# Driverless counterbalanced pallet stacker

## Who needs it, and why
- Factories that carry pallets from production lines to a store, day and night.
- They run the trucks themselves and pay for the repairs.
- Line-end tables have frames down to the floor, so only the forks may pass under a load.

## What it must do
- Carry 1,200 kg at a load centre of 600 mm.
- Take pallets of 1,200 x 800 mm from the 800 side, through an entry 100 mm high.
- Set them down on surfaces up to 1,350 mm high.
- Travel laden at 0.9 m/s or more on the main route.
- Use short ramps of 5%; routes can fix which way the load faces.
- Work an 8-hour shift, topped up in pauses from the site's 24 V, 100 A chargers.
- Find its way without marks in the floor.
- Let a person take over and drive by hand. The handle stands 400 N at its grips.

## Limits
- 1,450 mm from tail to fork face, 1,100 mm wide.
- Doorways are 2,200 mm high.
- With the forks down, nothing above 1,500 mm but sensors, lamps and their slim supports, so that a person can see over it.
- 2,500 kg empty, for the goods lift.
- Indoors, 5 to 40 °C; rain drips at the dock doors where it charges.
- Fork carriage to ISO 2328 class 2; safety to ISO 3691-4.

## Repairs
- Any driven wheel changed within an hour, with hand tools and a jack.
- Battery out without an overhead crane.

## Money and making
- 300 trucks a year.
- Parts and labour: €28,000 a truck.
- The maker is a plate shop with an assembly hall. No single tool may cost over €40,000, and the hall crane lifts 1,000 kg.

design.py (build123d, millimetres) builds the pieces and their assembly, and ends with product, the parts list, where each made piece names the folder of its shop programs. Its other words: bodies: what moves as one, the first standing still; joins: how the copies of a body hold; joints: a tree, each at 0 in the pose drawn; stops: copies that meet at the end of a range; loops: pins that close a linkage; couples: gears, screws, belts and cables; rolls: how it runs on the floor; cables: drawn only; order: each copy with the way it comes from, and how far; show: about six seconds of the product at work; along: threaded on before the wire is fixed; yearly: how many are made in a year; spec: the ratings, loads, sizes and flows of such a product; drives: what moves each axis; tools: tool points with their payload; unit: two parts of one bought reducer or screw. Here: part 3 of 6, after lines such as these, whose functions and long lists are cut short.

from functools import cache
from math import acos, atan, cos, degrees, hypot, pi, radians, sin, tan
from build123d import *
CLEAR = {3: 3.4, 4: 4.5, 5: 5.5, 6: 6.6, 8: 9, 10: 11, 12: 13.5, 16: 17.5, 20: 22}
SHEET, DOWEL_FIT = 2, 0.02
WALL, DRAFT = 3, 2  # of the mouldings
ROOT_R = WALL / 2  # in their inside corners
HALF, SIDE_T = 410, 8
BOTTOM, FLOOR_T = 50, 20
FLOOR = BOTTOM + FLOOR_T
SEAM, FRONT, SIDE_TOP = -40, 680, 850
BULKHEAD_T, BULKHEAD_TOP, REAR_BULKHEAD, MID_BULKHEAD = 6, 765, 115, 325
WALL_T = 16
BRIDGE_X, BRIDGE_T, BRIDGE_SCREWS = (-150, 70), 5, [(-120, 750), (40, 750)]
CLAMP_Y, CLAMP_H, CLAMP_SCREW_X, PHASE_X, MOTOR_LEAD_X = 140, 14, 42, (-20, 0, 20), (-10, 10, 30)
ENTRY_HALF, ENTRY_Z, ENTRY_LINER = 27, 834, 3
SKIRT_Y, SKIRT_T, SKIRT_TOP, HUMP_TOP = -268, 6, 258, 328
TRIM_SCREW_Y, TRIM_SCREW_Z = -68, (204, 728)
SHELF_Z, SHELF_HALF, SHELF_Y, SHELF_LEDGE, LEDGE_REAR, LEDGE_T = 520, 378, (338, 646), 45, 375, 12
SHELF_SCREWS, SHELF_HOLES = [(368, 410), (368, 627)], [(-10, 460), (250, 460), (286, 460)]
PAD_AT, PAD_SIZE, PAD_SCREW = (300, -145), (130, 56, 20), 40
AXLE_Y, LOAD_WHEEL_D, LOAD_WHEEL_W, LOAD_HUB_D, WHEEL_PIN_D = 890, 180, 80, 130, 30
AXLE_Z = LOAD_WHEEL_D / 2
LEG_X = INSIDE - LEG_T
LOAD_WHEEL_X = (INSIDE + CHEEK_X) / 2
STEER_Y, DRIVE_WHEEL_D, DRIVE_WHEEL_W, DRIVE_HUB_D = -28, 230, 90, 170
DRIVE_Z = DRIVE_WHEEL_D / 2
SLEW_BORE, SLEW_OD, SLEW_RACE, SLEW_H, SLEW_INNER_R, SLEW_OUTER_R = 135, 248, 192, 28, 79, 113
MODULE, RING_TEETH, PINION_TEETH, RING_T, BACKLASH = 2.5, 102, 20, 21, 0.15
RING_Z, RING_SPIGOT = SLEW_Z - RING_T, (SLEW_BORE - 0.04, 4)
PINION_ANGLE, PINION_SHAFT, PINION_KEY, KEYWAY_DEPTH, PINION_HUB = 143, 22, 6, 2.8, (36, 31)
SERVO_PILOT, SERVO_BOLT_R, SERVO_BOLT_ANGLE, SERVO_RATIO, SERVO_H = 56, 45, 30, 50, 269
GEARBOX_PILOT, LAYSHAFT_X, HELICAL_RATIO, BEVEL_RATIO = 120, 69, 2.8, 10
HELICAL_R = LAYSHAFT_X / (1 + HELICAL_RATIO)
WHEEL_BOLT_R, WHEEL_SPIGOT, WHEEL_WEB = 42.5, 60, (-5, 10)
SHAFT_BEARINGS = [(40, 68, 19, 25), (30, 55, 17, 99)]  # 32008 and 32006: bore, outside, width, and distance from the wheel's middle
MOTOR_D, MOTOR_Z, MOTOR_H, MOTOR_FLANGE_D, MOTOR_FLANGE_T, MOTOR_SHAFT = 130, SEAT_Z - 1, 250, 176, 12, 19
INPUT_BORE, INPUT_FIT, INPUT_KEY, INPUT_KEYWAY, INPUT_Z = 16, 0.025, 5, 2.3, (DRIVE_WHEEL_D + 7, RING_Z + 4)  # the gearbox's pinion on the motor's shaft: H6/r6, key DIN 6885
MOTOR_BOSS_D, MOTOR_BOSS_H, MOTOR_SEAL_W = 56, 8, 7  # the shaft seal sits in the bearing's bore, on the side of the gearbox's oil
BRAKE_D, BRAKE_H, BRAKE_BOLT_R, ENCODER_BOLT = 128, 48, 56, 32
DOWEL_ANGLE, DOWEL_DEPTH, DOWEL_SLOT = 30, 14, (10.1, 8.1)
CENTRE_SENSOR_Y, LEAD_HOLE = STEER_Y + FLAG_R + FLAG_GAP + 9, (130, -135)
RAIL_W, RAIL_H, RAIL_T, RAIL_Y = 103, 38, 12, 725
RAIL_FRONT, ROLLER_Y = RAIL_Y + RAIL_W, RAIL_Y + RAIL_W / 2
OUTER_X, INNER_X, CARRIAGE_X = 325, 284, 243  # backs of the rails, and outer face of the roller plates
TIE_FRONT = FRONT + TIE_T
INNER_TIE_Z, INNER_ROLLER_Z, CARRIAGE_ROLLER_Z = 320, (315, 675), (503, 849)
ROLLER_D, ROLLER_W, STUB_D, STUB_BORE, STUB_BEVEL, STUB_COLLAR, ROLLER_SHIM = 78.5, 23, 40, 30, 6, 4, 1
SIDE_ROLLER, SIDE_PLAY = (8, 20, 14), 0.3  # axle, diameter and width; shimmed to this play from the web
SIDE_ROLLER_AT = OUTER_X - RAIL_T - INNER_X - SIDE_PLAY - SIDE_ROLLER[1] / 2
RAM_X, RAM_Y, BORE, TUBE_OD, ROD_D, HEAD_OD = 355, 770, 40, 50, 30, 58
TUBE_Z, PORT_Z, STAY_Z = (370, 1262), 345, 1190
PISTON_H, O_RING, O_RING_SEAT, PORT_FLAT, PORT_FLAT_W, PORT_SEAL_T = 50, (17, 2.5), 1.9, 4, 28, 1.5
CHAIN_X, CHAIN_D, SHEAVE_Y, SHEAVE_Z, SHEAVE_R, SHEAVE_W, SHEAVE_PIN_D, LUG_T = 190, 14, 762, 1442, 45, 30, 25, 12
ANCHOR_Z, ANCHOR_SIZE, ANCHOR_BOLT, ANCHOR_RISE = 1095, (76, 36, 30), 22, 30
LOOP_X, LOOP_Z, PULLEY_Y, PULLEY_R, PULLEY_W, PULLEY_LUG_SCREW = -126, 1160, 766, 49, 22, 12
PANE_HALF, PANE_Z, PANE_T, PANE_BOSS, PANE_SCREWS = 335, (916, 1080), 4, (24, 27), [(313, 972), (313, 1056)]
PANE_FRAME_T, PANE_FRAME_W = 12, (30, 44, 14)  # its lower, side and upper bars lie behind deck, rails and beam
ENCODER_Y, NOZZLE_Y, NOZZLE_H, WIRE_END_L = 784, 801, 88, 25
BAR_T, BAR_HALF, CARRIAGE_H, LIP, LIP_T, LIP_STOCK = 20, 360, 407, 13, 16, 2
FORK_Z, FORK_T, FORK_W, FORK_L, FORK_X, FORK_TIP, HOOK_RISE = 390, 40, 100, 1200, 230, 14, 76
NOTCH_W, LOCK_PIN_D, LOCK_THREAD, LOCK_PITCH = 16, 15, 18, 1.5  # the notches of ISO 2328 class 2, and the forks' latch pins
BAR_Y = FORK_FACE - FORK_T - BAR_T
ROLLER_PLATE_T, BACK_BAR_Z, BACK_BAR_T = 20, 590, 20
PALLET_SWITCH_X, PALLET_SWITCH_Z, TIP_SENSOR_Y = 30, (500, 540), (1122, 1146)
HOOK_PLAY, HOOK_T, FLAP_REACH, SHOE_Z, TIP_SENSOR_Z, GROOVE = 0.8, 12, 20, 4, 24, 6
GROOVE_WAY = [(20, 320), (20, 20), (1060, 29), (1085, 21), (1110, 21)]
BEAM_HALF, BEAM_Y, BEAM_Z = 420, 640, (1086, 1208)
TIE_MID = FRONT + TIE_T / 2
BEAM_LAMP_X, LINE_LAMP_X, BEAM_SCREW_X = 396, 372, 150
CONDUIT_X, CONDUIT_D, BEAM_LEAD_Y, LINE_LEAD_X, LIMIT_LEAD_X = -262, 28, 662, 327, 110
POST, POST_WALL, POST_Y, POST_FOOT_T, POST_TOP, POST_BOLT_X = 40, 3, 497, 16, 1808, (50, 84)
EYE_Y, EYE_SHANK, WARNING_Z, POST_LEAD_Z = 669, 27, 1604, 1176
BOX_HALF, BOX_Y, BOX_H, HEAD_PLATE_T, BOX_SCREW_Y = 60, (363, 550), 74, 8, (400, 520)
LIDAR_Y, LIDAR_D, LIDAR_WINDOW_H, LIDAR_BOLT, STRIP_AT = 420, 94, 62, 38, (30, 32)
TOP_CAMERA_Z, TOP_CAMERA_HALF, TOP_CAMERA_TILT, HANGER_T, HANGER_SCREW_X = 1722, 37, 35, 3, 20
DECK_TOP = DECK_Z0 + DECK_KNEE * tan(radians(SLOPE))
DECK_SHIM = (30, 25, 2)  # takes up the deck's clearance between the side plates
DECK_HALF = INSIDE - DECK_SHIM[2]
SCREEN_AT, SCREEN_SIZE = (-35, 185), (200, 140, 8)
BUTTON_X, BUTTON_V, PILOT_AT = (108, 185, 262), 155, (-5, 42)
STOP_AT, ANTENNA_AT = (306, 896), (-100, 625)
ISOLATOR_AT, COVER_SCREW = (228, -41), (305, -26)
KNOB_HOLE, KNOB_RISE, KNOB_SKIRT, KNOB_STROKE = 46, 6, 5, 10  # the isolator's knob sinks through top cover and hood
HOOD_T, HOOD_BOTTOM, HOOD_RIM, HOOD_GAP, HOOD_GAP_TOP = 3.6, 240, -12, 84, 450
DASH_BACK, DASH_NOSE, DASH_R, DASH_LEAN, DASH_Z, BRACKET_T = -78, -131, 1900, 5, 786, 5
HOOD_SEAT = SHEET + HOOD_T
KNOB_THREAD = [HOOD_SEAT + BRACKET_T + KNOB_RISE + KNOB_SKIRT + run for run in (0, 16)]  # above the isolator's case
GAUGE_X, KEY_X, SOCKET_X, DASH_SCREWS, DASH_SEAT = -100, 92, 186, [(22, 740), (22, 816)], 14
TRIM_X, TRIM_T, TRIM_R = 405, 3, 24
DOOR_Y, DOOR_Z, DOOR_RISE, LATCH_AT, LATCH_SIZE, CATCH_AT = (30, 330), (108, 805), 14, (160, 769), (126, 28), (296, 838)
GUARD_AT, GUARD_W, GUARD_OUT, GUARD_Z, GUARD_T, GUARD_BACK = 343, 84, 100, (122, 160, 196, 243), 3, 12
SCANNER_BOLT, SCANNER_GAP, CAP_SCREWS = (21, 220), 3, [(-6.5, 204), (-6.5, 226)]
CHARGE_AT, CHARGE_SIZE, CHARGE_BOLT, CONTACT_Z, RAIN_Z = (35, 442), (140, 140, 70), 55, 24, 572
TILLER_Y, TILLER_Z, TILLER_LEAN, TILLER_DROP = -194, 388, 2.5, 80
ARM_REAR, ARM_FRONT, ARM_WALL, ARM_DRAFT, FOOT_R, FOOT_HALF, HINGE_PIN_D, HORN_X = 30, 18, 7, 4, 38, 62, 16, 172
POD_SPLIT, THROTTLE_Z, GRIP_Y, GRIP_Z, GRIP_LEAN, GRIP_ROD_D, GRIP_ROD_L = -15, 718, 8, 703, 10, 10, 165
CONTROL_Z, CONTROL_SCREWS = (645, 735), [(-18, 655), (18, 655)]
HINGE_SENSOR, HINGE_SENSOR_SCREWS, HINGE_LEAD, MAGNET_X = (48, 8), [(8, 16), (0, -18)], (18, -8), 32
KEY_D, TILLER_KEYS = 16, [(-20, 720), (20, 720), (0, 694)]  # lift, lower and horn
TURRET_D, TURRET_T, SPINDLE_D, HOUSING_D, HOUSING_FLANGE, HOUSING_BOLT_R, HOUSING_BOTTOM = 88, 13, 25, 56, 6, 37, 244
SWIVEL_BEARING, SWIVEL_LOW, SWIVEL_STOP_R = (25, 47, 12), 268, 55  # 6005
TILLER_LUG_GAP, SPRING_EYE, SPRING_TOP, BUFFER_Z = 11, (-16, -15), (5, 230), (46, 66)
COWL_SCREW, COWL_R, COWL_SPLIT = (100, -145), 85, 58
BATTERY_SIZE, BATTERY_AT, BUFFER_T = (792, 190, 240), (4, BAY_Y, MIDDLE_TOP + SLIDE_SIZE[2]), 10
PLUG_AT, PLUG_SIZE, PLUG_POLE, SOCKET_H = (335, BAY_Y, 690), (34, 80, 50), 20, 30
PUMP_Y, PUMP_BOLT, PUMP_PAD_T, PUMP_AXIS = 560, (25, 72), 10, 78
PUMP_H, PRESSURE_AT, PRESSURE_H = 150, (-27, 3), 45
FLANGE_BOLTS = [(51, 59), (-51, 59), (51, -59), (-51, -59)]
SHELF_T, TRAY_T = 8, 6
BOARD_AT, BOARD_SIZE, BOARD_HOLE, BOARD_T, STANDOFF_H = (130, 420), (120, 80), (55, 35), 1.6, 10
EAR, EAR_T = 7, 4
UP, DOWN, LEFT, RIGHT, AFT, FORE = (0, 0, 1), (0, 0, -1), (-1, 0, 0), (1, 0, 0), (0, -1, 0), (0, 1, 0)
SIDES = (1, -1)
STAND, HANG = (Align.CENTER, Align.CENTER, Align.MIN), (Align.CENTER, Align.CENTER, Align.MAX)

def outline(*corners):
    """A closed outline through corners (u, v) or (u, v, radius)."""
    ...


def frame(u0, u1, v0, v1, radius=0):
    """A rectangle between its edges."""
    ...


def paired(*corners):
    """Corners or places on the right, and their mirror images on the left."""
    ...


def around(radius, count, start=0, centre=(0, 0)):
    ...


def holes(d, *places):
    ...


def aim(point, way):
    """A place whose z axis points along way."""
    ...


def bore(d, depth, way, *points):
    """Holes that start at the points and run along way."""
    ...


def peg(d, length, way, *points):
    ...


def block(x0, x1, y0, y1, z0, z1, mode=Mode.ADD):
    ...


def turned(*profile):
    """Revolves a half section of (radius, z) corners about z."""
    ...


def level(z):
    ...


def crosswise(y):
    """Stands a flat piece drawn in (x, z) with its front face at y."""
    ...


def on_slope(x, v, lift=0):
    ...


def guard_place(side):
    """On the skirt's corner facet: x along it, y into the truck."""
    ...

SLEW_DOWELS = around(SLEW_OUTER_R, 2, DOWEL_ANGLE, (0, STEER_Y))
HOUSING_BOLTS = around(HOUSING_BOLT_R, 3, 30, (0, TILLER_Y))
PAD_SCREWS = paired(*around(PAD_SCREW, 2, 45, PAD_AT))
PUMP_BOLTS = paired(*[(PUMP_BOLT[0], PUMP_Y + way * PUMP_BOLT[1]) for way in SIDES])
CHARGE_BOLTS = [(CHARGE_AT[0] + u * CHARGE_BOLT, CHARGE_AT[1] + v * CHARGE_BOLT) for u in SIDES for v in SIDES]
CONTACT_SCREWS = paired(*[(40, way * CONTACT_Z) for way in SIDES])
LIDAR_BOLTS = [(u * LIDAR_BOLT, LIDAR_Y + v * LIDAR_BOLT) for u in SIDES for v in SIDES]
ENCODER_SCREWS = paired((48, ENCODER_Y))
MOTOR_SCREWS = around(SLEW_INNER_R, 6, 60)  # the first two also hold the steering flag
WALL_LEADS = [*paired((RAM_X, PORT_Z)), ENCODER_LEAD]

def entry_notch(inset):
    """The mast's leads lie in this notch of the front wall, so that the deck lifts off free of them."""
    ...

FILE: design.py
@cache
def make_swivel_housing():
    _, outside, width = SWIVEL_BEARING
    r, seat, low, step = HOUSING_D / 2 - 0.02, outside / 2 - 0.01, HOUSING_BOTTOM - HUMP_TOP, SWIVEL_LOW + width - HUMP_TOP
    with BuildPart() as housing:
        turned((seat + 0.5, low), (r - 1, low), (r, low + 1), (r, 0), (46, 0), (46, HOUSING_FLANGE), (seat + 0.5, HOUSING_FLANGE), (seat, HOUSING_FLANGE - 0.5), (seat, HOUSING_FLANGE - width), (seat - 3, HOUSING_FLANGE - width),
               (seat - 3, step), (seat, step), (seat, low + 0.5))
        with Locations(*[(x, y - TILLER_Y, HOUSING_FLANGE) for x, y in HOUSING_BOLTS]):
            CounterSinkHole(CLEAR[6] / 2, 6.72, HOUSING_FLANGE, counter_sink_angle=90)
    return housing.part


def cowl_form():
    """The cowl as a solid, forward of its parting line."""
    reach, top = COWL_SCREW[0] + 10, HOOD_GAP_TOP - HUMP_TOP + 8
    with BuildPart() as form:
        with BuildSketch(Plane.XZ.offset(-COWL_SPLIT)):
            add(outline(*paired((66, 13), (66.5, 0), (reach, 0), (reach, 6), (70, 34), (70, top))))
        extrude(amount=COWL_SPLIT - COWL_R - 1, taper=3)
        with BuildSketch() as plan:
            Circle(COWL_R)
            add(frame(-reach, reach, 0, COWL_SPLIT + WALL))
            fillet(plan.vertices().sort_by_distance((0, COWL_R, 0))[:2], WALL)
        extrude(amount=top, mode=Mode.INTERSECT)
    return form.part


def moulded_cowl():
    x, y = COWL_SCREW[0], COWL_SCREW[1] - TILLER_Y
    with BuildPart() as cowl:  # closes the hood's opening behind the tiller
        add(cowl_form())
        bore(2 * (COWL_R - WALL), 200, UP, (0, 0, 0))
        with BuildSketch(Plane.XZ.offset(-COWL_SPLIT)):
            add([frame(side * (x - 20), side * (x + 10), 0, WALL) for side in SIDES])
        extrude(amount=COWL_SPLIT - y + 9, taper=0.5)
        fillet([cowl.edges().sort_by_distance((side * x, COWL_SPLIT, WALL))[0] for side in SIDES], ROOT_R)
        fillet(cowl.edges().filter_by(Axis.Z).sort_by_distance((0, COWL_SPLIT, 0))[:2], 2 * WALL)
    return cowl.part


@cache
def make_tiller_cowl():
    with BuildPart() as cowl:
        add(moulded_cowl())
        bore(CLEAR[8], WALL, UP, *paired((COWL_SCREW[0], COWL_SCREW[1] - TILLER_Y, 0)))
    return cowl.part

# ---------------------------------------------------------------- Standard parts

HEADS = {"ISO4762": {3: (5.5, 3), 4: (7, 4), 5: (8.5, 5), 6: (10, 6), 8: (13, 8), 10: (16, 10), 12: (18, 12), 16: (24, 16)},
         "ISO7380": {3: (5.7, 1.65), 4: (7.6, 2.2), 5: (9.5, 2.75), 6: (10.5, 3.3), 8: (14, 4.4)}}


@cache
def make_screw(standard, d, length):
    with BuildPart() as screw:
        shank = [(0, -length), (d / 2 - 0.1 * d, -length), (d / 2, 0.1 * d - length)]
        if standard == "ISO10642":
            top = 0
            turned(*shank, (d / 2, -0.62 * d), (1.12 * d, 0), (0, 0))
        else:
            across, top = HEADS[standard][d]
            crown = [(across / 2, 0.15 * top), (0.4 * across, 0.65 * top), (0.21 * across, top)] if standard == "ISO7380" else [(across / 2, 0.9 * top), (0.45 * across, top)]
            turned(*shank, (d / 2, 0), (across / 2, 0), *crown, (0, top))
        with BuildSketch(Plane.XY.offset(top)):
            RegularPolygon((0.45 if standard == "ISO4762" else 0.33) * d, 6)
        extrude(amount=-0.4 * d, mode=Mode.SUBTRACT)
    return screw.part


@cache
def make_nut(d, flats, high):
    with BuildPart() as nut:
        with BuildSketch():
            RegularPolygon(flats / 2, 6, major_radius=False)
            holes(d, (0, 0))
        extrude(amount=high)
    return nut.part


@cache
def make_o_ring():
    inside, cord = O_RING
    with BuildPart() as ring:
        Torus((inside + cord) / 2, cord / 2)
    return ring.part


@cache
def make_cable_gland():
    out, bend, rise = PULLEY_Y - PULLEY_R - TIE_FRONT, 21, 38
    with BuildPart() as gland:  # an elbow: the lead comes in along z and leaves along -y
        extrude(frame(-10, 10, -rise, 10, 5), out + 10)
        peg(16, 8, DOWN, (0, 0, 0))
        with BuildLine() as way:
            FilletPolyline((0, 0, -8), (0, 0, out), (0, -rise, out), radius=bend)
        with BuildSketch(Plane.XY.offset(-8)):
            Circle(3.1)
        sweep(path=way.line, mode=Mode.SUBTRACT)
    return gland.part


@cache
def make_entry_liner():
    with BuildPart() as liner:
        with BuildSketch():
            add(entry_notch(0))
            add(entry_notch(ENTRY_LINER), mode=Mode.SUBTRACT)
        extrude(amount=WALL_T)
    return liner.part


@cache
def make_slotted_shim():
    length, high, thick = DECK_SHIM
    with BuildPart() as shim:
        with BuildSketch():
            RectangleRounded(length, high, 2)
            add(frame(-3.5, 3.5, -high, 3.5, 3), mode=Mode.SUBTRACT)
        extrude(amount=thick)
    return shim.part


@cache
def make_dowel(d, length):
    with BuildPart() as dowel:
        Cylinder(d / 2, length, align=STAND)
        chamfer(dowel.edges().filter_by(GeomType.CIRCLE), d / 10)
    return dowel.part


@cache
def make_cable_clamp():
    with BuildPart() as clamp:
        extrude(frame(-CLAMP_SCREW_X - 7, CLAMP_SCREW_X + 7, -8, 8, 3), CLAMP_H)
        bore(8, 16, FORE, *[(x, -8, CLAMP_H / 2) for x in PHASE_X])
        bore(5, 16, FORE, *[(x, -8, CLAMP_H / 2) for x in MOTOR_LEAD_X])
        bore(CLEAR[5], CLAMP_H, UP, *paired((CLAMP_SCREW_X, 0, 0)))
    return clamp.part


@cache
def make_ring(inside, outside, high):
    """A bush, washer, seal, sleeve, round nut or bearing ring, standing on z = 0."""
    with BuildPart() as ring:
        turned((inside / 2, 0), (outside / 2, 0), (outside / 2, high), (inside / 2, high))
    return ring.part


@cache
def make_rod(d, length):
    with BuildPart() as rod:
        Cylinder(d / 2, length, align=STAND)
    return rod.part


@cache
def make_collar_bush(grip):
    with BuildPart() as bush:  # takes a screw's preload past the plastic
        turned((3.2, -grip), (4.3, -grip), (4.3, 0), (7.5, 0), (7.5, 1), (3.2, 1))
    return bush.part


@cache
def make_grommet(hole, inside, wall, lip):
    r = hole / 2
    with BuildPart() as grommet:
        turned((inside / 2, 1.5), (r + 2, 1.5), (r + 2, 0), (r, 0), (r, -wall), *([(r + lip, -wall), (r, -wall - 1.5), (inside / 2, -wall - 1.5)] if lip else [(inside / 2, -wall)]))
    return grommet.part


@cache
def make_clinch_nut(d, shank, across, high):
    with BuildPart() as nut:
        turned((d / 2, -0.9), (shank / 2, -0.9), (shank / 2, 0), (across / 2, 0), (across / 2, high), (d / 2, high))
    return nut.part


@cache
def make_race(inside, outside, width, outer):
    """A ring of a rolling bearing; the rollers are drawn as a ridge on the inner one."""
    middle, ridge = (3 * inside + 2 * outside) / 10, width / 5
    track = [(middle, width), (middle, width / 2 + ridge), (middle + ridge, width / 2), (middle, width / 2 - ridge), (middle, 0)]
    with BuildPart() as race:
        if outer:
            turned((outside / 2, 0), (outside / 2, width), *[(r + 0.05, z) for r, z in track])
        else:
            turned((inside / 2, 0), (inside / 2, width), *track)
    return race.part


@cache
def make_tyre(outside, inside, width):
    r, half, seat = outside / 2, width / 2, inside / 2
    with BuildPart() as tyre:  # bonded to its hub
        turned((seat, -half), (r - 10, -half), (r, 2 - half, 5), (r, half - 2, 5), (r - 10, half), (seat, half))
    return tyre.part


# ---------------------------------------------------------------- Bought drive units

@cache
def make_slew_outer():
    r, rise = SLEW_RACE / 2 + 0.1, SLEW_H / 2
    with BuildPart() as ring:
        turned((r, 1), (SLEW_OD / 2, 1), (SLEW_OD / 2, SLEW_H), (r, SLEW_H), (r, rise + 7), (r + 7, rise), (r, rise - 7))
        bore(10, SLEW_H, UP, *[(*at, 0) for at in around(SLEW_OUTER_R, 6)])
        bore(8 - DOWEL_FIT, DOWEL_DEPTH, DOWN, *[(x, y - STEER_Y, SLEW_H) for x, y in SLEW_DOWELS])
    return ring.part


@cache
def make_slew_inner():
    r, rise, top = SLEW_RACE / 2, SLEW_H / 2, SLEW_H - 1
    with BuildPart() as ring:
        turned((SLEW_BORE / 2, 0), (r, 0), (r, rise - 7), (r + 7, rise), (r, rise + 7), (r, top), (SLEW_BORE / 2, top))
        with Locations(*[(*at, top) for at in around(SLEW_INNER_R, 4, 45)]):
            CounterBoreHole(CLEAR[10] / 2, 8.75, 11)
        bore(8, top, UP, *[(*at, 0) for at in around(SLEW_INNER_R, 6)])
    return ring.part


@cache
def make_gearbox_case():
    deck, near = DRIVE_WHEEL_D + 3, DRIVE_WHEEL_W / 2 + 4
    (_, _, _, nose), (_, _, wide, tail) = SHAFT_BEARINGS
    with BuildPart() as case:
        with BuildSketch(Plane.XY.offset(deck)):
            Circle(90)
            with Locations((LAYSHAFT_X, 0)):
                Circle(56)
        extrude(amount=RING_Z - deck)
        peg(GEARBOX_PILOT - 0.04, 6, UP, (0, 0, RING_Z))
        with BuildSketch(Plane.YZ.offset(near)):
            add(outline((-70, DRIVE_Z - 70, 68), (70, DRIVE_Z - 70, 68), (70, 150, 60), (40, deck + 2), (-40, deck + 2), (-70, 150, 60)))
        extrude(amount=55)
        peg(96, near - nose + 1, RIGHT, (nose - 1, 0, DRIVE_Z))  # reaches into the wheel's dish
        peg(72, wide + 6, RIGHT, (tail, 0, DRIVE_Z))
        bore(102, 17, UP, (LAYSHAFT_X, 0, deck + 3))  # helical stage
        bore(42, RING_Z - deck + 3, UP, (0, 0, deck + 3))
        bore(128, 44, RIGHT, (near + 6, 0, DRIVE_Z))  # bevel stage
        bore(20.1, 70, UP, (LAYSHAFT_X, 0, DRIVE_Z + 55))
        for _, outside, width, at in SHAFT_BEARINGS:
            bore(outside, width + 1, RIGHT, (at - 1, 0, DRIVE_Z))
        bore(46, tail + wide + 2 - nose, RIGHT, (nose, 0, DRIVE_Z))
        bore(10, 20, DOWN, *[(*at, RING_Z) for at in around(SLEW_INNER_R, 4, 45)])
    return case.part

@cache
def make_gearbox_pinion():
    r, (low, high) = INPUT_BORE / 2, INPUT_Z
    with BuildPart() as pinion:  # comes loose with the gearbox, to be pressed onto the motor's shaft
        turned((r, low), (HELICAL_R - 1, low), (HELICAL_R, low + 1), (HELICAL_R, high), (r + 0.5, high), (r, high - 0.5))
        block(0, r + INPUT_KEYWAY, -INPUT_KEY / 2, INPUT_KEY / 2, low, high, Mode.SUBTRACT)
    return pinion.part


@cache
def make_gearbox_layshaft():
    low, rim = DRIVE_WHEEL_D + 7, LAYSHAFT_X - HELICAL_R - 0.5
    with BuildPart() as shaft:  # helical wheel above, bevel pinion below
        turned((0, DRIVE_Z + 38), (8, DRIVE_Z + 38), (13, DRIVE_Z + 54), (10, DRIVE_Z + 54), (10, low), (rim, low), (rim, low + 15), (0, low + 15))
    return shaft.part


@cache
def make_gearbox_output():
    (near, far), (journal, *_), (end, _, wide, tail) = WHEEL_WEB, *SHAFT_BEARINGS
    with BuildPart() as shaft:  # wheel flange, shaft and crown wheel
        turned((0, near + 5), (WHEEL_SPIGOT / 2 - 0.02, near + 5), (WHEEL_SPIGOT / 2 - 0.02, far), (55, far), (55, far + 12), (journal / 2, far + 12), (journal / 2, 77), (34, 77), (54, 82.5), (62, 85), (62, 97),
               (end / 2, 97), (end / 2, tail + wide), (0, tail + wide))
        bore(10, 12, UP, *[(*at, far) for at in around(WHEEL_BOLT_R, 5)])
    return shaft.part


@cache
def make_motor_case():
    r, top = MOTOR_D / 2, MOTOR_H
    with BuildPart() as case:
        turned((20, -MOTOR_BOSS_H), (MOTOR_BOSS_D / 2, -MOTOR_BOSS_H), (MOTOR_BOSS_D / 2, -4),
               (SLEW_BORE / 2 - 0.03, -4), (SLEW_BORE / 2 - 0.03, 0), (MOTOR_FLANGE_D / 2, 0), (MOTOR_FLANGE_D / 2, MOTOR_FLANGE_T), (r, MOTOR_FLANGE_T), (r, top), (20, top),
               (20, top - 18), (r - 4, top - 18), (r - 4, 14), (20, 14))
        block(-30, 30, r - 3, r + 24, 170, 240)  # terminal box
        peg(8, 14, UP, *[(x, r + 13, 240) for x in PHASE_X])
        bore(CLEAR[8], MOTOR_FLANGE_T, UP, *[(*at, 0) for at in MOTOR_SCREWS])
        bore(6, 14, DOWN, *[(*at, top) for at in around(BRAKE_BOLT_R, 3, 30)])
    return case.part


@cache
def make_motor_stator():
    r = MOTOR_D / 2 - 4
    with BuildPart() as stator:  # laminations, and the end windings
        turned((38, 50), (41, 50), (41, 22), (r - 5, 22), (r - 5, 50), (r, 50), (r, 196), (r - 5, 196), (r - 5, 224), (41, 224), (41, 196), (38, 196))
    return stator.part


@cache
def make_motor_rotor():
    r, seat, top = MOTOR_SHAFT / 2, (INPUT_BORE + INPUT_FIT) / 2, MOTOR_H + BRAKE_H + 18
    low, shoulder = INPUT_Z[0] + 1 - MOTOR_Z, INPUT_Z[1] - MOTOR_Z
    with BuildPart() as rotor:
        turned((0, low), (seat - 0.5, low), (seat, low + 1.5), (seat, shoulder), (r, shoulder), (r, 12), (13, 12), (13, 48), (37.5, 48), (37.5, 198), (13, 198), (13, MOTOR_H - 16), (r, MOTOR_H - 16), (r, top), (0, top))
        block(seat - 3, seat + 2, 0.02 - INPUT_KEY / 2, INPUT_KEY / 2 - 0.02, low + 3, shoulder - 2)  # its key
    return rotor.part


@cache
def make_brake_body():
    with BuildPart() as body:  # coil, springs and armature, on three sleeves round the disc
        turned((18, 9.2), (BRAKE_D / 2, 9.2), (BRAKE_D / 2, BRAKE_H - 2), (BRAKE_D / 2 - 2, BRAKE_H), (18, BRAKE_H))
        peg(10, 10, UP, *[(*at, 0) for at in around(BRAKE_BOLT_R, 3, 30)])
        bore(6.4, BRAKE_H, UP, *[(*at, 0) for at in around(BRAKE_BOLT_R, 3, 30)])
        bore(4, 10, DOWN, *paired((ENCODER_BOLT, 0, BRAKE_H)))
    return body.part


@cache
def make_brake_disc():
    with BuildPart() as disc:
        turned((MOTOR_SHAFT / 2, 0.1), (49, 0.1), (49, 9.1), (17, 9.1), (17, 20), (MOTOR_SHAFT / 2, 20))
    return disc.part


@cache
def make_motor_encoder():
    with BuildPart() as encoder:
        turned((10, 0), (ENCODER_BOLT + 6, 0), (ENCODER_BOLT + 6, 3), (26, 3), (26, 28, 3), (0, 28), (0, 20), (10, 20))
        bore(CLEAR[4], 3, UP, *paired((ENCODER_BOLT, 0, 0)))
    return encoder.part


@cache
def make_servo_case():
    pilot, nose, shaft = SERVO_PILOT / 2 - 0.02, RING_Z + PINION_HUB[1] + 1 - HUMP_TOP, PINION_SHAFT / 2 + 1.55
    with BuildPart() as servo:  # planetary gear, whose neck brings the output bearings down to the pinion; motor; absolute encoder
        with BuildSketch():
            Rectangle(84, 84, rotation=SERVO_BOLT_ANGLE + 45)
            Circle(SERVO_BOLT_R + 7, mode=Mode.INTERSECT)
        extrude(amount=8)
        turned((0, nose), (pilot - 1, nose), (pilot - 1, -13), (pilot, -12), (pilot, 0), (38, 0), (38, 100), (0, 100))
        bore(2 * shaft, 40 - nose, UP, (0, 0, nose))
        with BuildSketch(Plane.XY.offset(100)):
            RectangleRounded(60, 60, 8, rotation=SERVO_BOLT_ANGLE + 45)
        extrude(amount=SERVO_H - 144)
        peg(54, 30, UP, (0, 0, SERVO_H - 44))
        peg(16, 14, DOWN, (0, 0, SERVO_H))
        bore(CLEAR[6], 8, UP, *[(*at, 0) for at in around(SERVO_BOLT_R, 4, SERVO_BOLT_ANGLE)])
    return servo.part


@cache
def make_servo_shaft():
    r, low = PINION_SHAFT / 2, RING_Z - HUMP_TOP
    shoulder = low + PINION_HUB[1]
    with BuildPart() as shaft:
        turned((0, low + 0.5), (r - 0.5, low + 0.5), (r, low + 1), (r, shoulder), (r + 1.5, shoulder), (r + 1.5, 39), (0, 39))
        block(r - 3.5, r + 2.5, 0.02 - PINION_KEY / 2, PINION_KEY / 2 - 0.02, low + 2, shoulder - 1)  # its key
        bore(8, 22, UP, (0, 0, low + 0.5))
    return shaft.part


@cache
def make_proximity_switch(span):
    with BuildPart() as switch:  # its slots set the gap
        with BuildSketch():
            add(frame(-span / 2 - 8, span / 2 + 8, -9, 9, 3))
            with Locations(*paired((span / 2, 0))):
                SlotCenterToCenter(4, CLEAR[6], 90, mode=Mode.SUBTRACT)
        extrude(amount=16)
    return switch.part


@cache
def make_gas_tube():
    with BuildPart() as tube:  # from its eye along +x; the pins run along z
        Cylinder(8, 10)
        block(0, 22, -5, 5, -4, 4)
        peg(22, 92, RIGHT, (22, 0, 0))
        bore(10.1, 88, LEFT, (114, 0, 0))
        bore(8.1, 10, UP, (0, 0, -5))
    return tube.part


@cache
def make_gas_rod():
    with BuildPart() as rod:
        Cylinder(8, 10)
        block(0, 22, -4, 4, -4, 4)
        peg(10, 145, RIGHT, (22, 0, 0))
        bore(8.1, 10, UP, (0, 0, -5))
    return rod.part


@cache
def make_tiller_buffer():
    with BuildPart() as buffer:
        block(0, LUG_T, ARM_WALL - ARM_REAR, ARM_WALL - ARM_REAR + 8, *BUFFER_Z)
    return buffer.part


@cache
def make_tiller_control():
    low, high = CONTROL_Z
    with BuildPart() as control:
        block(-30, 30, 3 - ARM_REAR, ARM_FRONT - 3, low, high)
        peg(14, 20, UP, (0, POD_SPLIT, high))  # plunger of the belly switch
        peg(KEY_D, 6, FORE, *[(x, ARM_FRONT - 3, z) for x, z in TILLER_KEYS])
        bore(8.1, 60, RIGHT, (-30, POD_SPLIT, THROTTLE_Z))
        bore(4, 10, FORE, (0, 3 - ARM_REAR, 698))
        bore(4, 10, AFT, *[(x, ARM_FRONT - 3, z) for x, z in CONTROL_SCREWS])
    return control.part


@cache
def make_hinge_sensor():
    across, thick = HINGE_SENSOR
    with BuildPart() as sensor:  # on the right lug, round the hinge pin; it reads a ring magnet in the arm
        turned((HINGE_PIN_D / 2 + 1, 0), (across / 2, 0), (across / 2, thick, 1), (HINGE_PIN_D / 2 + 1, thick))
        with Locations(*[(*at, thick) for at in HINGE_SENSOR_SCREWS]):
            CounterBoreHole(CLEAR[3] / 2, 3, thick / 2)
    return sensor.part


@cache
def make_throttle_shaft():
    with BuildPart() as shaft:
        Cylinder(4, 124)
        for side in SIDES:
            block(3, 5, -5, 5, side * 48, side * 62, Mode.SUBTRACT)
    return shaft.part


# ---------------------------------------------------------------- Bought hydraulics, mast fittings and battery

@cache
def make_pump_block():
    with BuildPart() as manifold:  # gear pump, check, relief and lowering valves, on a foot
        block(-40, 40, -60, 60, 0, PUMP_H)
        block(-40, 40, -85, 85, 0, 8)
        peg(22, 24, UP, *paired((20, 30, PUMP_H)))
        peg(38, 55, UP, (0, -28, PUMP_H))
        bore(10, 12, DOWN, (*PRESSURE_AT, PUMP_H))  # gauge port M10 x 1
        bore(CLEAR[8], 8, UP, *[(x, y - PUMP_Y, 0) for x, y in PUMP_BOLTS])
        for side in SIDES:
            bore(6, 14, (-side, 0, 0), *[(side * 40, y, PUMP_AXIS + z) for y, z in FLANGE_BOLTS])
    return manifold.part


@cache
def make_pressure_sensor():
    with BuildPart() as sensor:
        with BuildSketch():
            RegularPolygon(8.5, 6, major_radius=False)
        extrude(amount=8)
        turned((0, -9), (5, -9), (5, 8), (8, 8), (8, PRESSURE_H - 10), (6, PRESSURE_H - 10), (6, PRESSURE_H), (0, PRESSURE_H))
    return sensor.part


def pump_flange():
    extrude(frame(-60, 60, -68, 68, 8), 6)
    bore(CLEAR[6], 6, UP, *[(*at, 0) for at in FLANGE_BOLTS])


@cache
def make_pump_motor():
    with BuildPart() as motor:
        turned((0, 0), (64, 0), (64, 200, 10), (30, 200), (30, 210), (0, 210))
        peg(10, 20, FORE, *paired((18, 58, 170)))
        pump_flange()
    return motor.part


@cache
def make_oil_tank():
    with BuildPart() as tank:
        turned((0, 0), (70, 0), (70, 230, 25), (0, 230))
        peg(36, 24, FORE, (0, 62, 150))
        pump_flange()
    return tank.part


@cache
def make_pump_pad():
    with BuildPart() as pad:
        with BuildSketch():
            add(frame(-40, 40, -13, 13, 4))
            holes(CLEAR[8], *paired((PUMP_BOLT[0], 0)))
        extrude(amount=PUMP_PAD_T)
    return pad.part


@cache
def make_burst_valve():
    with BuildPart() as valve:
        with BuildSketch():
            RegularPolygon(12, 6, major_radius=False)
        extrude(amount=26)
        peg(16, 12, DOWN, (0, 0, 0))
        peg(16, 16, UP, (0, 0, 26))
        bore(7, 54, UP, (0, 0, -12))
    return valve.part


@cache
def make_port_seal_lip():
    t = PORT_SEAL_T
    with BuildPart() as lip:  # stands proud of its steel ring on both sides
        turned((8.35, 0.3 * t), (8.7, -0.22), (9, -0.22), (9.65, 0), (9.65, t), (9, t + 0.22), (8.7, t + 0.22), (8.35, 0.7 * t))
    return lip.part


@cache
def make_breather():
    with BuildPart() as breather:
        add(make_nut(2, 8, 3))
        turned((1, -3.8), (2.5, -3.8), (2.5, 3), (3.5, 3), (3, 6), (1, 6))
    return breather.part


@cache
def make_roller_stub():
    spigot, seat, hollow, collar, end = STUB_D / 2 - 0.1, STUB_D / 2 + 0.02, STUB_BORE / 2, STUB_COLLAR - ROLLER_SHIM, STUB_COLLAR + ROLLER_W - 4
    with BuildPart() as stub:  # the weld fills its bevel from behind, and is ground flush with the web; its hollow nose takes the side roller
        turned((0, -RAIL_T), (spigot - STUB_BEVEL, -RAIL_T), (spigot, STUB_BEVEL - RAIL_T), (spigot, 0), (27, 0), (27, collar), (seat, collar), (seat, end - 1), (seat - 1, end), (hollow, end), (hollow, collar + 1), (0, collar + 1))
    return stub.part


@cache
def make_roller_core():
    (axle, across, wide), middle = SIDE_ROLLER, SIDE_ROLLER_AT - STUB_COLLAR
    with BuildPart() as core:  # the inner ring, and the cover that holds the side roller's axle
        add(make_race(STUB_D, ROLLER_D, ROLLER_W, False))
        peg(STUB_D + 2, 2, DOWN, (0, 0, ROLLER_W))
        peg(STUB_BORE - 0.1, ROLLER_W - 2, DOWN, (0, 0, ROLLER_W))
        block(-across / 2 - 0.5, across / 2 + 0.5, -wide / 2 - 0.1, wide / 2 + 0.1, middle - across / 2 - 0.5, ROLLER_W, Mode.SUBTRACT)
        peg(axle, wide + 2, FORE, (0, -wide / 2 - 1, middle))
    return core.part


@cache
def make_chain_anchor():
    with BuildPart() as anchor:  # threaded shank below z = 0, slotted head above
        Cylinder(8, 80, align=HANG)
        block(-13, 13, -9, 9, 0, 34)
        for x in (-7, 7):
            block(x - 2.5, x + 2.5, -9, 9, 14, 34, Mode.SUBTRACT)
        peg(6, 30, RIGHT, (-15, 0, 25))
    return anchor.part


@cache
def make_fork():
    tip, top, back, play, thin = FORK_T + FORK_L, HOOK_RISE + CARRIAGE_H, -LIP_T - HOOK_PLAY - HOOK_T, -LIP_T - HOOK_PLAY, FORK_T - FORK_TIP - 4
    first, second = TIP_SENSOR_Y
    with BuildPart() as fork:  # forged, with machined hooks to ISO 2328 class 2A; a ramped shoe under the tip takes the sensor
        extrude(outline((0, 0, 45), (480, 0, 2000), (first - 72, thin - 2, 40), (first - 37, SHOE_Z, 30), (second + 24, SHOE_Z, 20), (second + 54, thin, 30), (tip, thin, 6), (tip, FORK_T - 4, 6), (tip - 50, FORK_T, 100),
                        (FORK_T, FORK_T, 18), (FORK_T, top + 35, 14), (back, top + 35, 10), (back, top - LIP + 1, 3), (play, top - LIP + 1, 3), (play, top), (0, top),
                        (0, HOOK_RISE - HOOK_PLAY), (play, HOOK_RISE - HOOK_PLAY), (play, HOOK_RISE + LIP - 1, 3), (back, HOOK_RISE + LIP - 1, 3), (back, 50, 8), (0, 50, 4)), FORK_W / 2, both=True)
        block(first - 22, second + 23, 0, TIP_SENSOR_Z, -23, 23, Mode.SUBTRACT)
        block(second, second + 60, 0, thin - 0.5, -8, 8, Mode.SUBTRACT)  # the sensor looks out here
        with BuildSketch(mode=Mode.PRIVATE) as groove:  # the lead lies potted in either flank, on the neutral axis
            with BuildLine():
                FilletPolyline(*GROOVE_WAY, radius=14)
            trace(line_width=GROOVE)
        for side in SIDES:
            extrude(level(side * FORK_W / 2) * groove.sketch, GROOVE, both=True, mode=Mode.SUBTRACT)
        y, z = GROOVE_WAY[-1]
        block(y - 16, y + 5, z - 4, z + 4, -FORK_W / 2, FORK_W / 2, Mode.SUBTRACT)
        bore(LOCK_THREAD, 35, AFT, (-LIP_T / 2, top + 35, 0))
        bore(5, 10, FORE, *[(y, TIP_SENSOR_Z, 0) for y in TIP_SENSOR_Y])
    return fork.part


@cache
def make_pulley_hub():
    middle = PULLEY_W / 2
    with BuildPart() as hub:
        turned((5.2, 0), (12, 0), (12, middle - 3), (15, middle), (12, middle + 3), (12, PULLEY_W), (5.2, PULLEY_W))
    return hub.part


@cache
def make_pulley():
    middle, tread = PULLEY_W / 2, PULLEY_R - 3.1
    end = [(12.05, -3), (12.05, 2 - middle), (PULLEY_R + 5, 2 - middle), (PULLEY_R + 5, -5), (tread, -3.2)]
    with BuildPart() as pulley:
        turned((15.05, middle), *[(r, middle + z) for r, z in end], *[(r, middle - z) for r, z in reversed(end)])
    return pulley.part


@cache
def make_fork_lock():
    nose, body = LOCK_PIN_D / 2, LOCK_THREAD / 2
    with BuildPart() as lock:
        turned((0, -46), (nose - 1, -46), (nose, -45), (nose, -20), (body, -20), (body, 0), (11, 0), (11, 8), (3, 8), (3, 13), (12, 16, 2), (12, 24, 4), (0, 24))
    return lock.part


@cache
def make_lifting_eye():
    with BuildPart() as eye:  # lifts the mast, not the truck
        turned((0, -EYE_SHANK), (8, -EYE_SHANK), (8, 0), (18, 0), (17, 10), (0, 10))
        with Locations(Pos(0, 0, 38) * Rot(90, 0, 0)):
            Torus(30, 7)
    return eye.part


@cache
def make_battery():
    (length, width, height), (x, _, z) = BATTERY_SIZE, Vector(PLUG_AT) - Vector(BATTERY_AT)
    end = length / 2
    with BuildPart() as battery:  # a sealed steel case; its round corners lead it in, and the end toward the door has a pull and a step for the socket
        extrude(frame(-end, end, -width / 2, width / 2, 15), height)
        block(x - 50, end, -width / 2, width / 2, z - SOCKET_H, height, Mode.SUBTRACT)
        with BuildSketch(Plane.XY.offset(z)):
            with Locations((x, 0)):
                RectangleRounded(*PLUG_SIZE[:2], 4)
        extrude(amount=-SOCKET_H)
        bore(12, 22, DOWN, *[(x, way * PLUG_POLE, z) for way in SIDES])
        block(end - 45, end, -55, 55, 15, 75, Mode.SUBTRACT)
        peg(16, 110, FORE, (end - 10, -55, 45))
    return battery.part


@cache
def make_battery_plug():
    thick, width, high = PLUG_SIZE
    with BuildPart() as plug:  # pulled up by its handle, through the hatch
        with BuildSketch():
            RectangleRounded(thick, width, 4)
        extrude(amount=high)
        peg(12, 20, DOWN, *[(0, way * PLUG_POLE, 0) for way in SIDES])
        with BuildSketch(Plane.XY.offset(high - 22)):
            add(frame(0, 56, -width / 2, width / 2, 10))
            add(frame(thick / 2, 46, 8 - width / 2, width / 2 - 8, 4), mode=Mode.SUBTRACT)
        extrude(amount=12)
    return plug.part


@cache
def make_charge_block():
    length, height, out = CHARGE_SIZE
    with BuildPart() as base:
        extrude(frame(-length / 2, length / 2, -height / 2, height / 2, 5), out - 6)
        with Locations(*[(y - CHARGE_AT[0], z - CHARGE_AT[1], out - 6) for y, z in CHARGE_BOLTS]):
            CounterBoreHole(CLEAR[8] / 2, 7.5, out - 18)
        bore(5, 14, DOWN, *[(*at, out - 6) for at in CONTACT_SCREWS])
    return base.part


@cache
def make_charge_contact():
    with BuildPart() as contact:
        with BuildSketch(Plane.XZ):
            add(outline((-62, 0), (62, 0), (52, 6), (-52, 6)))
        extrude(amount=15, both=True)
        with Locations(*paired((CONTACT_SCREWS[0][0], 0, 6))):
            CounterSinkHole(CLEAR[5] / 2, 5.6, counter_sink_angle=90)
    return contact.part


# ---------------------------------------------------------------- Bought electrics

@cache
def make_unit(length, width, height, terminals):
    """A cased electric unit with two fixing ears, and a row of sockets or studs on top."""
    with BuildPart() as unit:
        extrude(frame(-length / 2, length / 2, -width / 2, width / 2, 5), height)
        chamfer(unit.faces().sort_by(Axis.Z)[-1].edges(), 2)
        extrude(frame(-length / 2 - 2 * EAR, length / 2 + 2 * EAR, -10, 10, 3), EAR_T)
        peg(14, 8, UP, *[(*at, height) for at in terminal_places(length, terminals)])
        bore(CLEAR[5], EAR_T, UP, *paired((length / 2 + EAR, 0, 0)))
    return unit.part


def terminal_places(length, count):
    rows = (0,) if 18 * count <= length else (-25, 25)
    count //= len(rows)
    return [((k + 0.5) * length / count - length / 2, y) for y in rows for k in range(count)]


@cache
def make_panel_device(across, high, rounding, barrel=22):
    """A button, lamp, switch or socket for a round panel hole: head above z = 0, threaded barrel below."""
    with BuildPart() as device:
        turned((0, -34), (barrel / 2 - 2, -34), (barrel / 2 - 2, -24), (barrel / 2, -24), (barrel / 2, 0), (across / 2, 0), (across / 2, high, rounding), (0, high))
    return device.part


@cache
def make_antenna():
    with BuildPart() as antenna:
        turned((0, -10), (11, -10), (11, 0), (24, 0), (22, 44, 16), (0, 44))
    return antenna.part


@cache
def make_push_button():
    with BuildPart() as button:
        add(make_panel_device(30, 10, 2))
        peg(22, 16, UP, (0, 0, 0))
    return button.part


@cache
def make_selector_knob():
    with BuildPart() as knob:
        Cylinder(11, 5, align=STAND)
        with BuildSketch(Plane.XZ):
            add(outline((-13, 2), (13, 2), (12, 17, 4), (-12, 17, 4)))
        extrude(amount=3.5, both=True)
    return knob.part


@cache
def make_key_switch():
    with BuildPart() as switch:
        add(make_panel_device(30, 10, 2))
        with BuildSketch(Plane.YZ):
            add(outline((-4, 8), (4, 8), (11, 24, 6), (0, 36, 8), (-11, 24, 6)))
        extrude(amount=2, both=True)
    return switch.part


@cache
def make_gauge():
    with BuildPart() as gauge:
        add(make_panel_device(58, 18, 3, 30))
        block(-19, 19, -9, 9, 17, 18, Mode.SUBTRACT)
    return gauge.part


@cache
def make_stop_head():
    with BuildPart() as head:
        turned((0, 0), (12, 0), (12, 10), (20, 14), (20, 22, 4), (8, 27), (0, 27))
    return head.part


@cache
def make_beam_lamp():
    with BuildPart() as lamp:
        with BuildSketch():
            SlotOverall(84, 40)
        extrude(amount=22)
        fillet(lamp.faces().sort_by(Axis.Z)[-1].edges(), 14)
        peg(22, 14, DOWN, (0, 0, 0))
    return lamp.part


@cache
def make_line_lamp():
    with BuildPart() as lamp:  # shines along +x and down
        turned((0, -18), (5, -18), (5, 0), (14, 0), (14, 4), (7, 6), (7, 24), (0, 24))
        with Locations(Pos(0, 0, 42) * Rot(0, 108, 0)):
            Cylinder(29, 44)
    return lamp.part


@cache
def make_lens(across):
    with BuildPart() as lens:
        turned((0, 0), (across / 2, 0), (across / 2, 14, 12), (0, 16))
    return lens.part


@cache
def make_warning_lamp():
    with BuildPart() as lamp:
        turned((0, 0), (28, 0), (34, 12), (34, 44), (0, 44))
        bore(6, 14, UP, (0, 0, 0))
    return lamp.part


@cache
def make_isolator():
    with BuildPart() as switch:
        block(-32, 32, -22, 34, -85, 0)
        peg(16, 9, UP, (0, 0, 0))
        peg(12, 12, FORE, *paired((16, 34, -60)))
        bore(8.1, 29, DOWN, (0, 0, 9))
        bore(14.2, 4 + KNOB_STROKE, DOWN, (0, 0, -20))
    return switch.part


@cache
def make_isolator_plunger():
    top = KNOB_THREAD[1]
    with BuildPart() as plunger:
        turned((0, -24), (7, -24), (7, -20), (4, -20), (4, top), (0, top))
    return plunger.part


@cache
def make_isolator_knob():
    top = KNOB_SKIRT + 16
    with BuildPart() as knob:  # its skirt passes over the switch's nut
        turned((4, KNOB_SKIRT), (17, KNOB_SKIRT), (17, 0), (21, 0), (21, 19, 3), (35, 24), (35, 31, 3), (0, 33), (0, top), (4, top))
    return knob.part


@cache
def make_screen_case():
    length, width, high = SCREEN_SIZE
    with BuildPart() as case:
        extrude(frame(-length / 2, length / 2, -width / 2, width / 2, 6), high)
        extrude(frame(15 - length / 2, length / 2 - 15, 10 - width / 2, width / 2 - 10, 4), -32)
        block(-81, 81, -51, 51, high - 1, high, Mode.SUBTRACT)
        bore(4, 7, UP, *paired((length / 2 - 7, 0, 0)))
    return case.part


@cache
def make_pane(length, width, thick):
    with BuildPart() as pane:
        Box(length, width, thick, align=STAND)
    return pane.part


@cache
def make_scanner():
    high, front = GUARD_Z[3] - GUARD_Z[2] - GUARD_T - SCANNER_GAP, GUARD_BACK + GUARD_T + SCANNER_GAP - GUARD_OUT
    with BuildPart() as scanner:  # hangs head down; its back lies on y = 0
        extrude(frame(-33, 33, front + 2, 0, 6), high)
        block(-22, 22, front, front + 2, 13, 27)
        peg(12, 7, FORE, (0, 0, SCANNER_BOLT[1] - GUARD_Z[2]))  # M12 socket
        bore(5, 12, AFT, *paired((SCANNER_BOLT[0], 0, SCANNER_BOLT[1] - GUARD_Z[2])))
    return scanner.part


@cache
def make_scanner_window():
    with BuildPart() as window:
        turned((0, -44), (24, -44, 3), (32, 0), (0, 0))
    return window.part


@cache
def make_low_camera():
    with BuildPart() as camera:
        with BuildSketch():
            SlotOverall(90, 25)
        extrude(amount=20)
        with BuildSketch(Plane.XY.offset(20)):
            SlotOverall(82, 17)
        extrude(amount=-2, mode=Mode.SUBTRACT)
        bore(3, 6, UP, *paired((22.5, 0, 0)))
        block(-4.5, 4.5, -1.7, 1.7, 0, 7, Mode.SUBTRACT)  # USB-C socket
    return camera.part


@cache
def make_camera_glass():
    with BuildPart() as glass:
        with BuildSketch():
            SlotOverall(82, 17)
            holes(9, (-26, 0), (4, 0), (26, 0))
        extrude(amount=2)
    return glass.part


@cache
def make_top_camera():
    with BuildPart() as camera:
        with BuildSketch(Plane.YZ):
            add(frame(-34, 26, -17, 17, 5))
        extrude(amount=TOP_CAMERA_HALF, both=True)
        peg(18, 3, AFT, *paired((18, -34, 0)))
        peg(12, 8, FORE, (0, 26, 0))  # M12 socket
        for side in SIDES:
            bore(5, 10, (-side, 0, 0), (side * TOP_CAMERA_HALF, 0, 0))
    return camera.part


@cache
def make_lidar_base():
    with BuildPart() as base:
        extrude(frame(-LIDAR_D / 2, LIDAR_D / 2, -LIDAR_D / 2, LIDAR_D / 2, 6), BOX_H - HEAD_PLATE_T - 6)
        peg(16, 10, FORE, (0, LIDAR_D / 2, 40))
        bore(5, 12, UP, *[(x, y - LIDAR_Y, 0) for x, y in LIDAR_BOLTS])
    return base.part


@cache
def make_lidar_window():
    with BuildPart() as window:
        turned((0, 0), (LIDAR_D / 2, 0), (LIDAR_D / 2 - 4, LIDAR_WINDOW_H), (0, LIDAR_WINDOW_H))
    return window.part


@cache
def make_tip_sensor():
    first, second = TIP_SENSOR_Y
    with BuildPart() as sensor:
        block(-22, 22, first - 20, second + 20, -18, 0)
        peg(12, 2, FORE, (0, second + 20, -9))
        for y in TIP_SENSOR_Y:
            bore(CLEAR[5], 18, DOWN, (0, y, 0))
            bore(10, 8, UP, (0, y, -18))
    return sensor.part


@cache
def make_pallet_switch():
    low, high = PALLET_SWITCH_Z
    with BuildPart() as switch:  # its flap gives way to the face of the forks, which stops the pallet ahead of the load wheels
        with BuildSketch(Plane.YZ):
            add(outline((0, low - 14), (FORK_T + FLAP_REACH, low - 56, 4), (FORK_T + FLAP_REACH, low - 10, 20), (24, high + 14, 6), (0, high + 14)))
        extrude(amount=22, both=True)
        bore(5, 12, FORE, *[(0, 0, z) for z in PALLET_SWITCH_Z])
    return switch.part


@cache
def make_height_encoder():
    with BuildPart() as encoder:
        block(-58, 58, -24, 24, 0, 4)
        block(-36, 36, -24, 24, 0, 72)
        peg(14, NOZZLE_H - 72, UP, (0, NOZZLE_Y - ENCODER_Y, 72))
        peg(14, 10, LEFT, (-36, 0, 44))
        bore(CLEAR[6], 4, UP, *[(x, 0, 0) for x, _ in ENCODER_SCREWS])
    return encoder.part


@cache
def make_wire_end():
    with BuildPart() as end:  # stud above z = 0; hexagon, swivel and rubber stop below
        with BuildSketch():
            RegularPolygon(5, 6, major_radius=False)
        extrude(amount=-6)
        turned((0, 12), (3, 12), (3, 8 - WIRE_END_L), (5, 8 - WIRE_END_L), (5, -WIRE_END_L, 2), (0, -WIRE_END_L))
    return end.part


@cache
def make_door_latch():
    length, width = LATCH_SIZE
    with BuildPart() as latch:
        extrude(frame(-length / 2, length / 2, -width / 2, width / 2, 3), 2)
        extrude(frame(4 - length / 2, length / 2 - 4, 4 - width / 2, width / 2 - 4, 2), BULKHEAD_T - DOOR_RISE + 0.5)
        block(8 - length / 2, length / 2 - 8, 7 - width / 2, width / 2 - 7, -4, 2, Mode.SUBTRACT)
        bore(CLEAR[6], 10, DOWN, (0, 0, 0))
    return latch.part


@cache
def make_door_catch():
    drop = CATCH_AT[1] - DOOR_Z[1]
    with BuildPart() as catch:  # on a round hub, so that it turns aside above the door
        Cylinder(9, DOOR_RISE, align=STAND)
        with BuildSketch(Plane.XY.offset(DOOR_RISE)):
            add(frame(-17, 17, -drop - 14, 11, 3))
        extrude(amount=3)
        with Locations((0, 0, DOOR_RISE + 3)):
            CounterBoreHole(CLEAR[6] / 2, 6, 4)
    return catch.part


@cache
def make_standoff():
    with BuildPart() as standoff:
        with BuildSketch():
            RegularPolygon(2.75, 6, major_radius=False)
        extrude(amount=STANDOFF_H)
        peg(3, 6, DOWN, (0, 0, 0))
        bore(3, 7, DOWN, (0, 0, STANDOFF_H))
    return standoff.part


# ---------------------------------------------------------------- Places

STEER = Pos(0, STEER_Y, 0)
DRIVE_AXLE = Pos(0, STEER_Y, DRIVE_Z) * Rot(0, 90, 0)
MOTOR = Pos(0, STEER_Y, MOTOR_Z)
PINION_TURN = PINION_ANGLE + 180 + (PINION_ANGLE * RING_TEETH / 360 % 1 - 0.5) * 360 / PINION_TEETH
TILLER = Pos(0, TILLER_Y, TILLER_Z) * Rot(-TILLER_LEAN, 0, 0)
TURRET = Pos(0, TILLER_Y, TILLER_Z)
FORKS = [Pos(side * FORK_X, BAR_Y + BAR_T, FORK_Z) for side in SIDES]
GUARDS = [guard_place(side) for side in SIDES]
BEZEL = crosswise(SKIRT_Y)
PUMP = Pos(0, PUMP_Y, FLOOR + PUMP_PAD_T)
CHARGER = Plane((-HALF, *CHARGE_AT), AFT, LEFT).location
TOP_CAMERA = Pos(0, LIDAR_Y, TOP_CAMERA_Z) * Rot(TOP_CAMERA_TILT, 0, 0)
LINE_LAMPS = [Pos(side * LINE_LAMP_X, TIE_MID, BEAM_Z[1]) * Rot(0, 0, side * 55 - 90) for side in SIDES]
SPRING_LOW, SPRING_HIGH = (TURRET * Pos(0, *SPRING_EYE)).position, (TILLER * Pos(0, *SPRING_TOP)).position
SHEAVE_GAP = SHEAVE_W / 2 + 1
KEPT_PINS = [(LEG_X, AXLE_Y, AXLE_Z, WHEEL_PIN_D), (CHAIN_X - SHEAVE_GAP - LUG_T, SHEAVE_Y, SHEAVE_Z, SHEAVE_PIN_D)]
ROLLERS = [Plane((side * x, ROLLER_Y, z), UP, (side, 0, 0)).location for x, heights in ((INNER_X, INNER_ROLLER_Z), (CARRIAGE_X, CARRIAGE_ROLLER_Z)) for side in SIDES for z in heights]
WHEEL_BEARINGS = [aim((side * LOAD_WHEEL_X + way * LOAD_WHEEL_W / 2, AXLE_Y, AXLE_Z), (-way, 0, 0)) for side in SIDES for way in SIDES]
ANCHORS = [Pos(side * CHAIN_X, y, z) for y, z in ((SHEAVE_Y - SHEAVE_R, ANCHOR_Z + ANCHOR_SIZE[2]), (SHEAVE_Y + SHEAVE_R, BACK_BAR_Z + BACK_BAR_T)) for side in SIDES]
ANCHOR_SEATS = [ANCHOR_SIZE[2]] * 2 + [BACK_BAR_T] * 2
STOP_BUTTONS = [aim((side * DECK_HALF, *STOP_AT), (side, 0, 0)) for side in SIDES]
BEAM_LAMPS = [Plane((side * BEAM_LAMP_X, BEAM_Y, sum(BEAM_Z) / 2), UP, AFT).location for side in SIDES]
KEY, SOCKET, GAUGE = [Plane((x, DASH_BACK - DASH_SEAT, DASH_Z), RIGHT, AFT).location for x in (KEY_X, SOCKET_X, GAUGE_X)]
BUTTONS = [on_slope(x, BUTTON_V, SHEET) for x in BUTTON_X]
PILOT, ANTENNA = on_slope(*PILOT_AT, SHEET), Pos(*ANTENNA_AT, DECK_TOP)
FLIP = Rot(180, 0, 0)
COWL_SEATS = [Pos(*at, HUMP_TOP + 3) for at in paired(COWL_SCREW)]
CAP_SEATS = [TURRET * aim((side * (FOOT_HALF + 4), 0, 0), (side, 0, 0)) for side in SIDES]

TRIM_SEATS = [aim((side * TRIM_X, TRIM_SCREW_Y, z), (side, 0, 0)) for side in SIDES for z in TRIM_SCREW_Z]
LARGE_GROMMETS = [Pos(CONDUIT_X, BEAM_LEAD_Y, BEAM_Z[0]) * FLIP, aim((0, BEAM_Y, POST_LEAD_Z), AFT)]
SMALL_GROMMETS = [*[Pos(side * LINE_LEAD_X, BEAM_LEAD_Y, BEAM_Z[1]) for side in SIDES], Pos(LIMIT_LEAD_X, BEAM_LEAD_Y, BEAM_Z[0]) * FLIP]
CABLE_BUSHES = [*[guard * aim((0, SKIRT_T, SCANNER_BOLT[1]), FORE) for guard in GUARDS], aim((0, POST_Y - POST / 2, TOP_CAMERA_Z + 40), AFT)]
WALL_BUSHES = [*[aim((x, FRONT - WALL_T, z), AFT) for x, z in WALL_LEADS], *[Pos(*at, HUMP_TOP) for at in paired(LEAD_HOLE)], Pos(0, POST_Y, BEAM_Z[1]) * FLIP, Pos(0, POST_Y, POST_TOP + HEAD_PLATE_T),
               *[Pos(*at, SHELF_Z + SHELF_T) for at in SHELF_HOLES]]
PORTS = [aim((side * RAM_X, RAM_Y - TUBE_OD / 2 + PORT_FLAT, PORT_Z), AFT) for side in SIDES]
PULLEY = aim((LOOP_X - PULLEY_W / 2, PULLEY_Y, SHEAVE_Z), RIGHT)
PANE_Y = RAIL_Y - PANE_BOSS[1] - PANE_FRAME_T
ISOLATOR_SEAT = on_slope(*ISOLATOR_AT, -HOOD_SEAT - BRACKET_T)
PANE_SEATS = [aim((x, PANE_Y - PANE_T, z), AFT) for x, z in paired(*PANE_SCREWS)]
BRIDGE_TOP = BULKHEAD_TOP + 2 * BRIDGE_T
PANEL_NUTS = [place * Pos(0, 0, -grip) * FLIP for place, grip in [*[(place, SHEET) for place in (*STOP_BUTTONS, *BEAM_LAMPS, *BUTTONS, PILOT, ANTENNA)], (KEY, WALL), (SOCKET, WALL)]]


def flat_sides(z, t):
    """A flat piece drawn on the right, and the same piece turned over on the left."""
    return [level(z), level(z + t) * Rot(0, 180, 0)]


def on_rams(z):
    return [Pos(side * RAM_X, RAM_Y, z) for side in SIDES]


def spots(places, z, way=UP):
    return [aim((x, y, z), way) for x, y in places]


def on_wall(x, places, way):
    return [aim((x, y, z), way) for y, z in places]


# name: standard, thread, length, and where each head bears, z pointing out of the hole
SCREWS = {
    "Pad screw": ("ISO10642", 10, 35, spots(PAD_SCREWS, BOTTOM - PAD_SIZE[2], DOWN)),
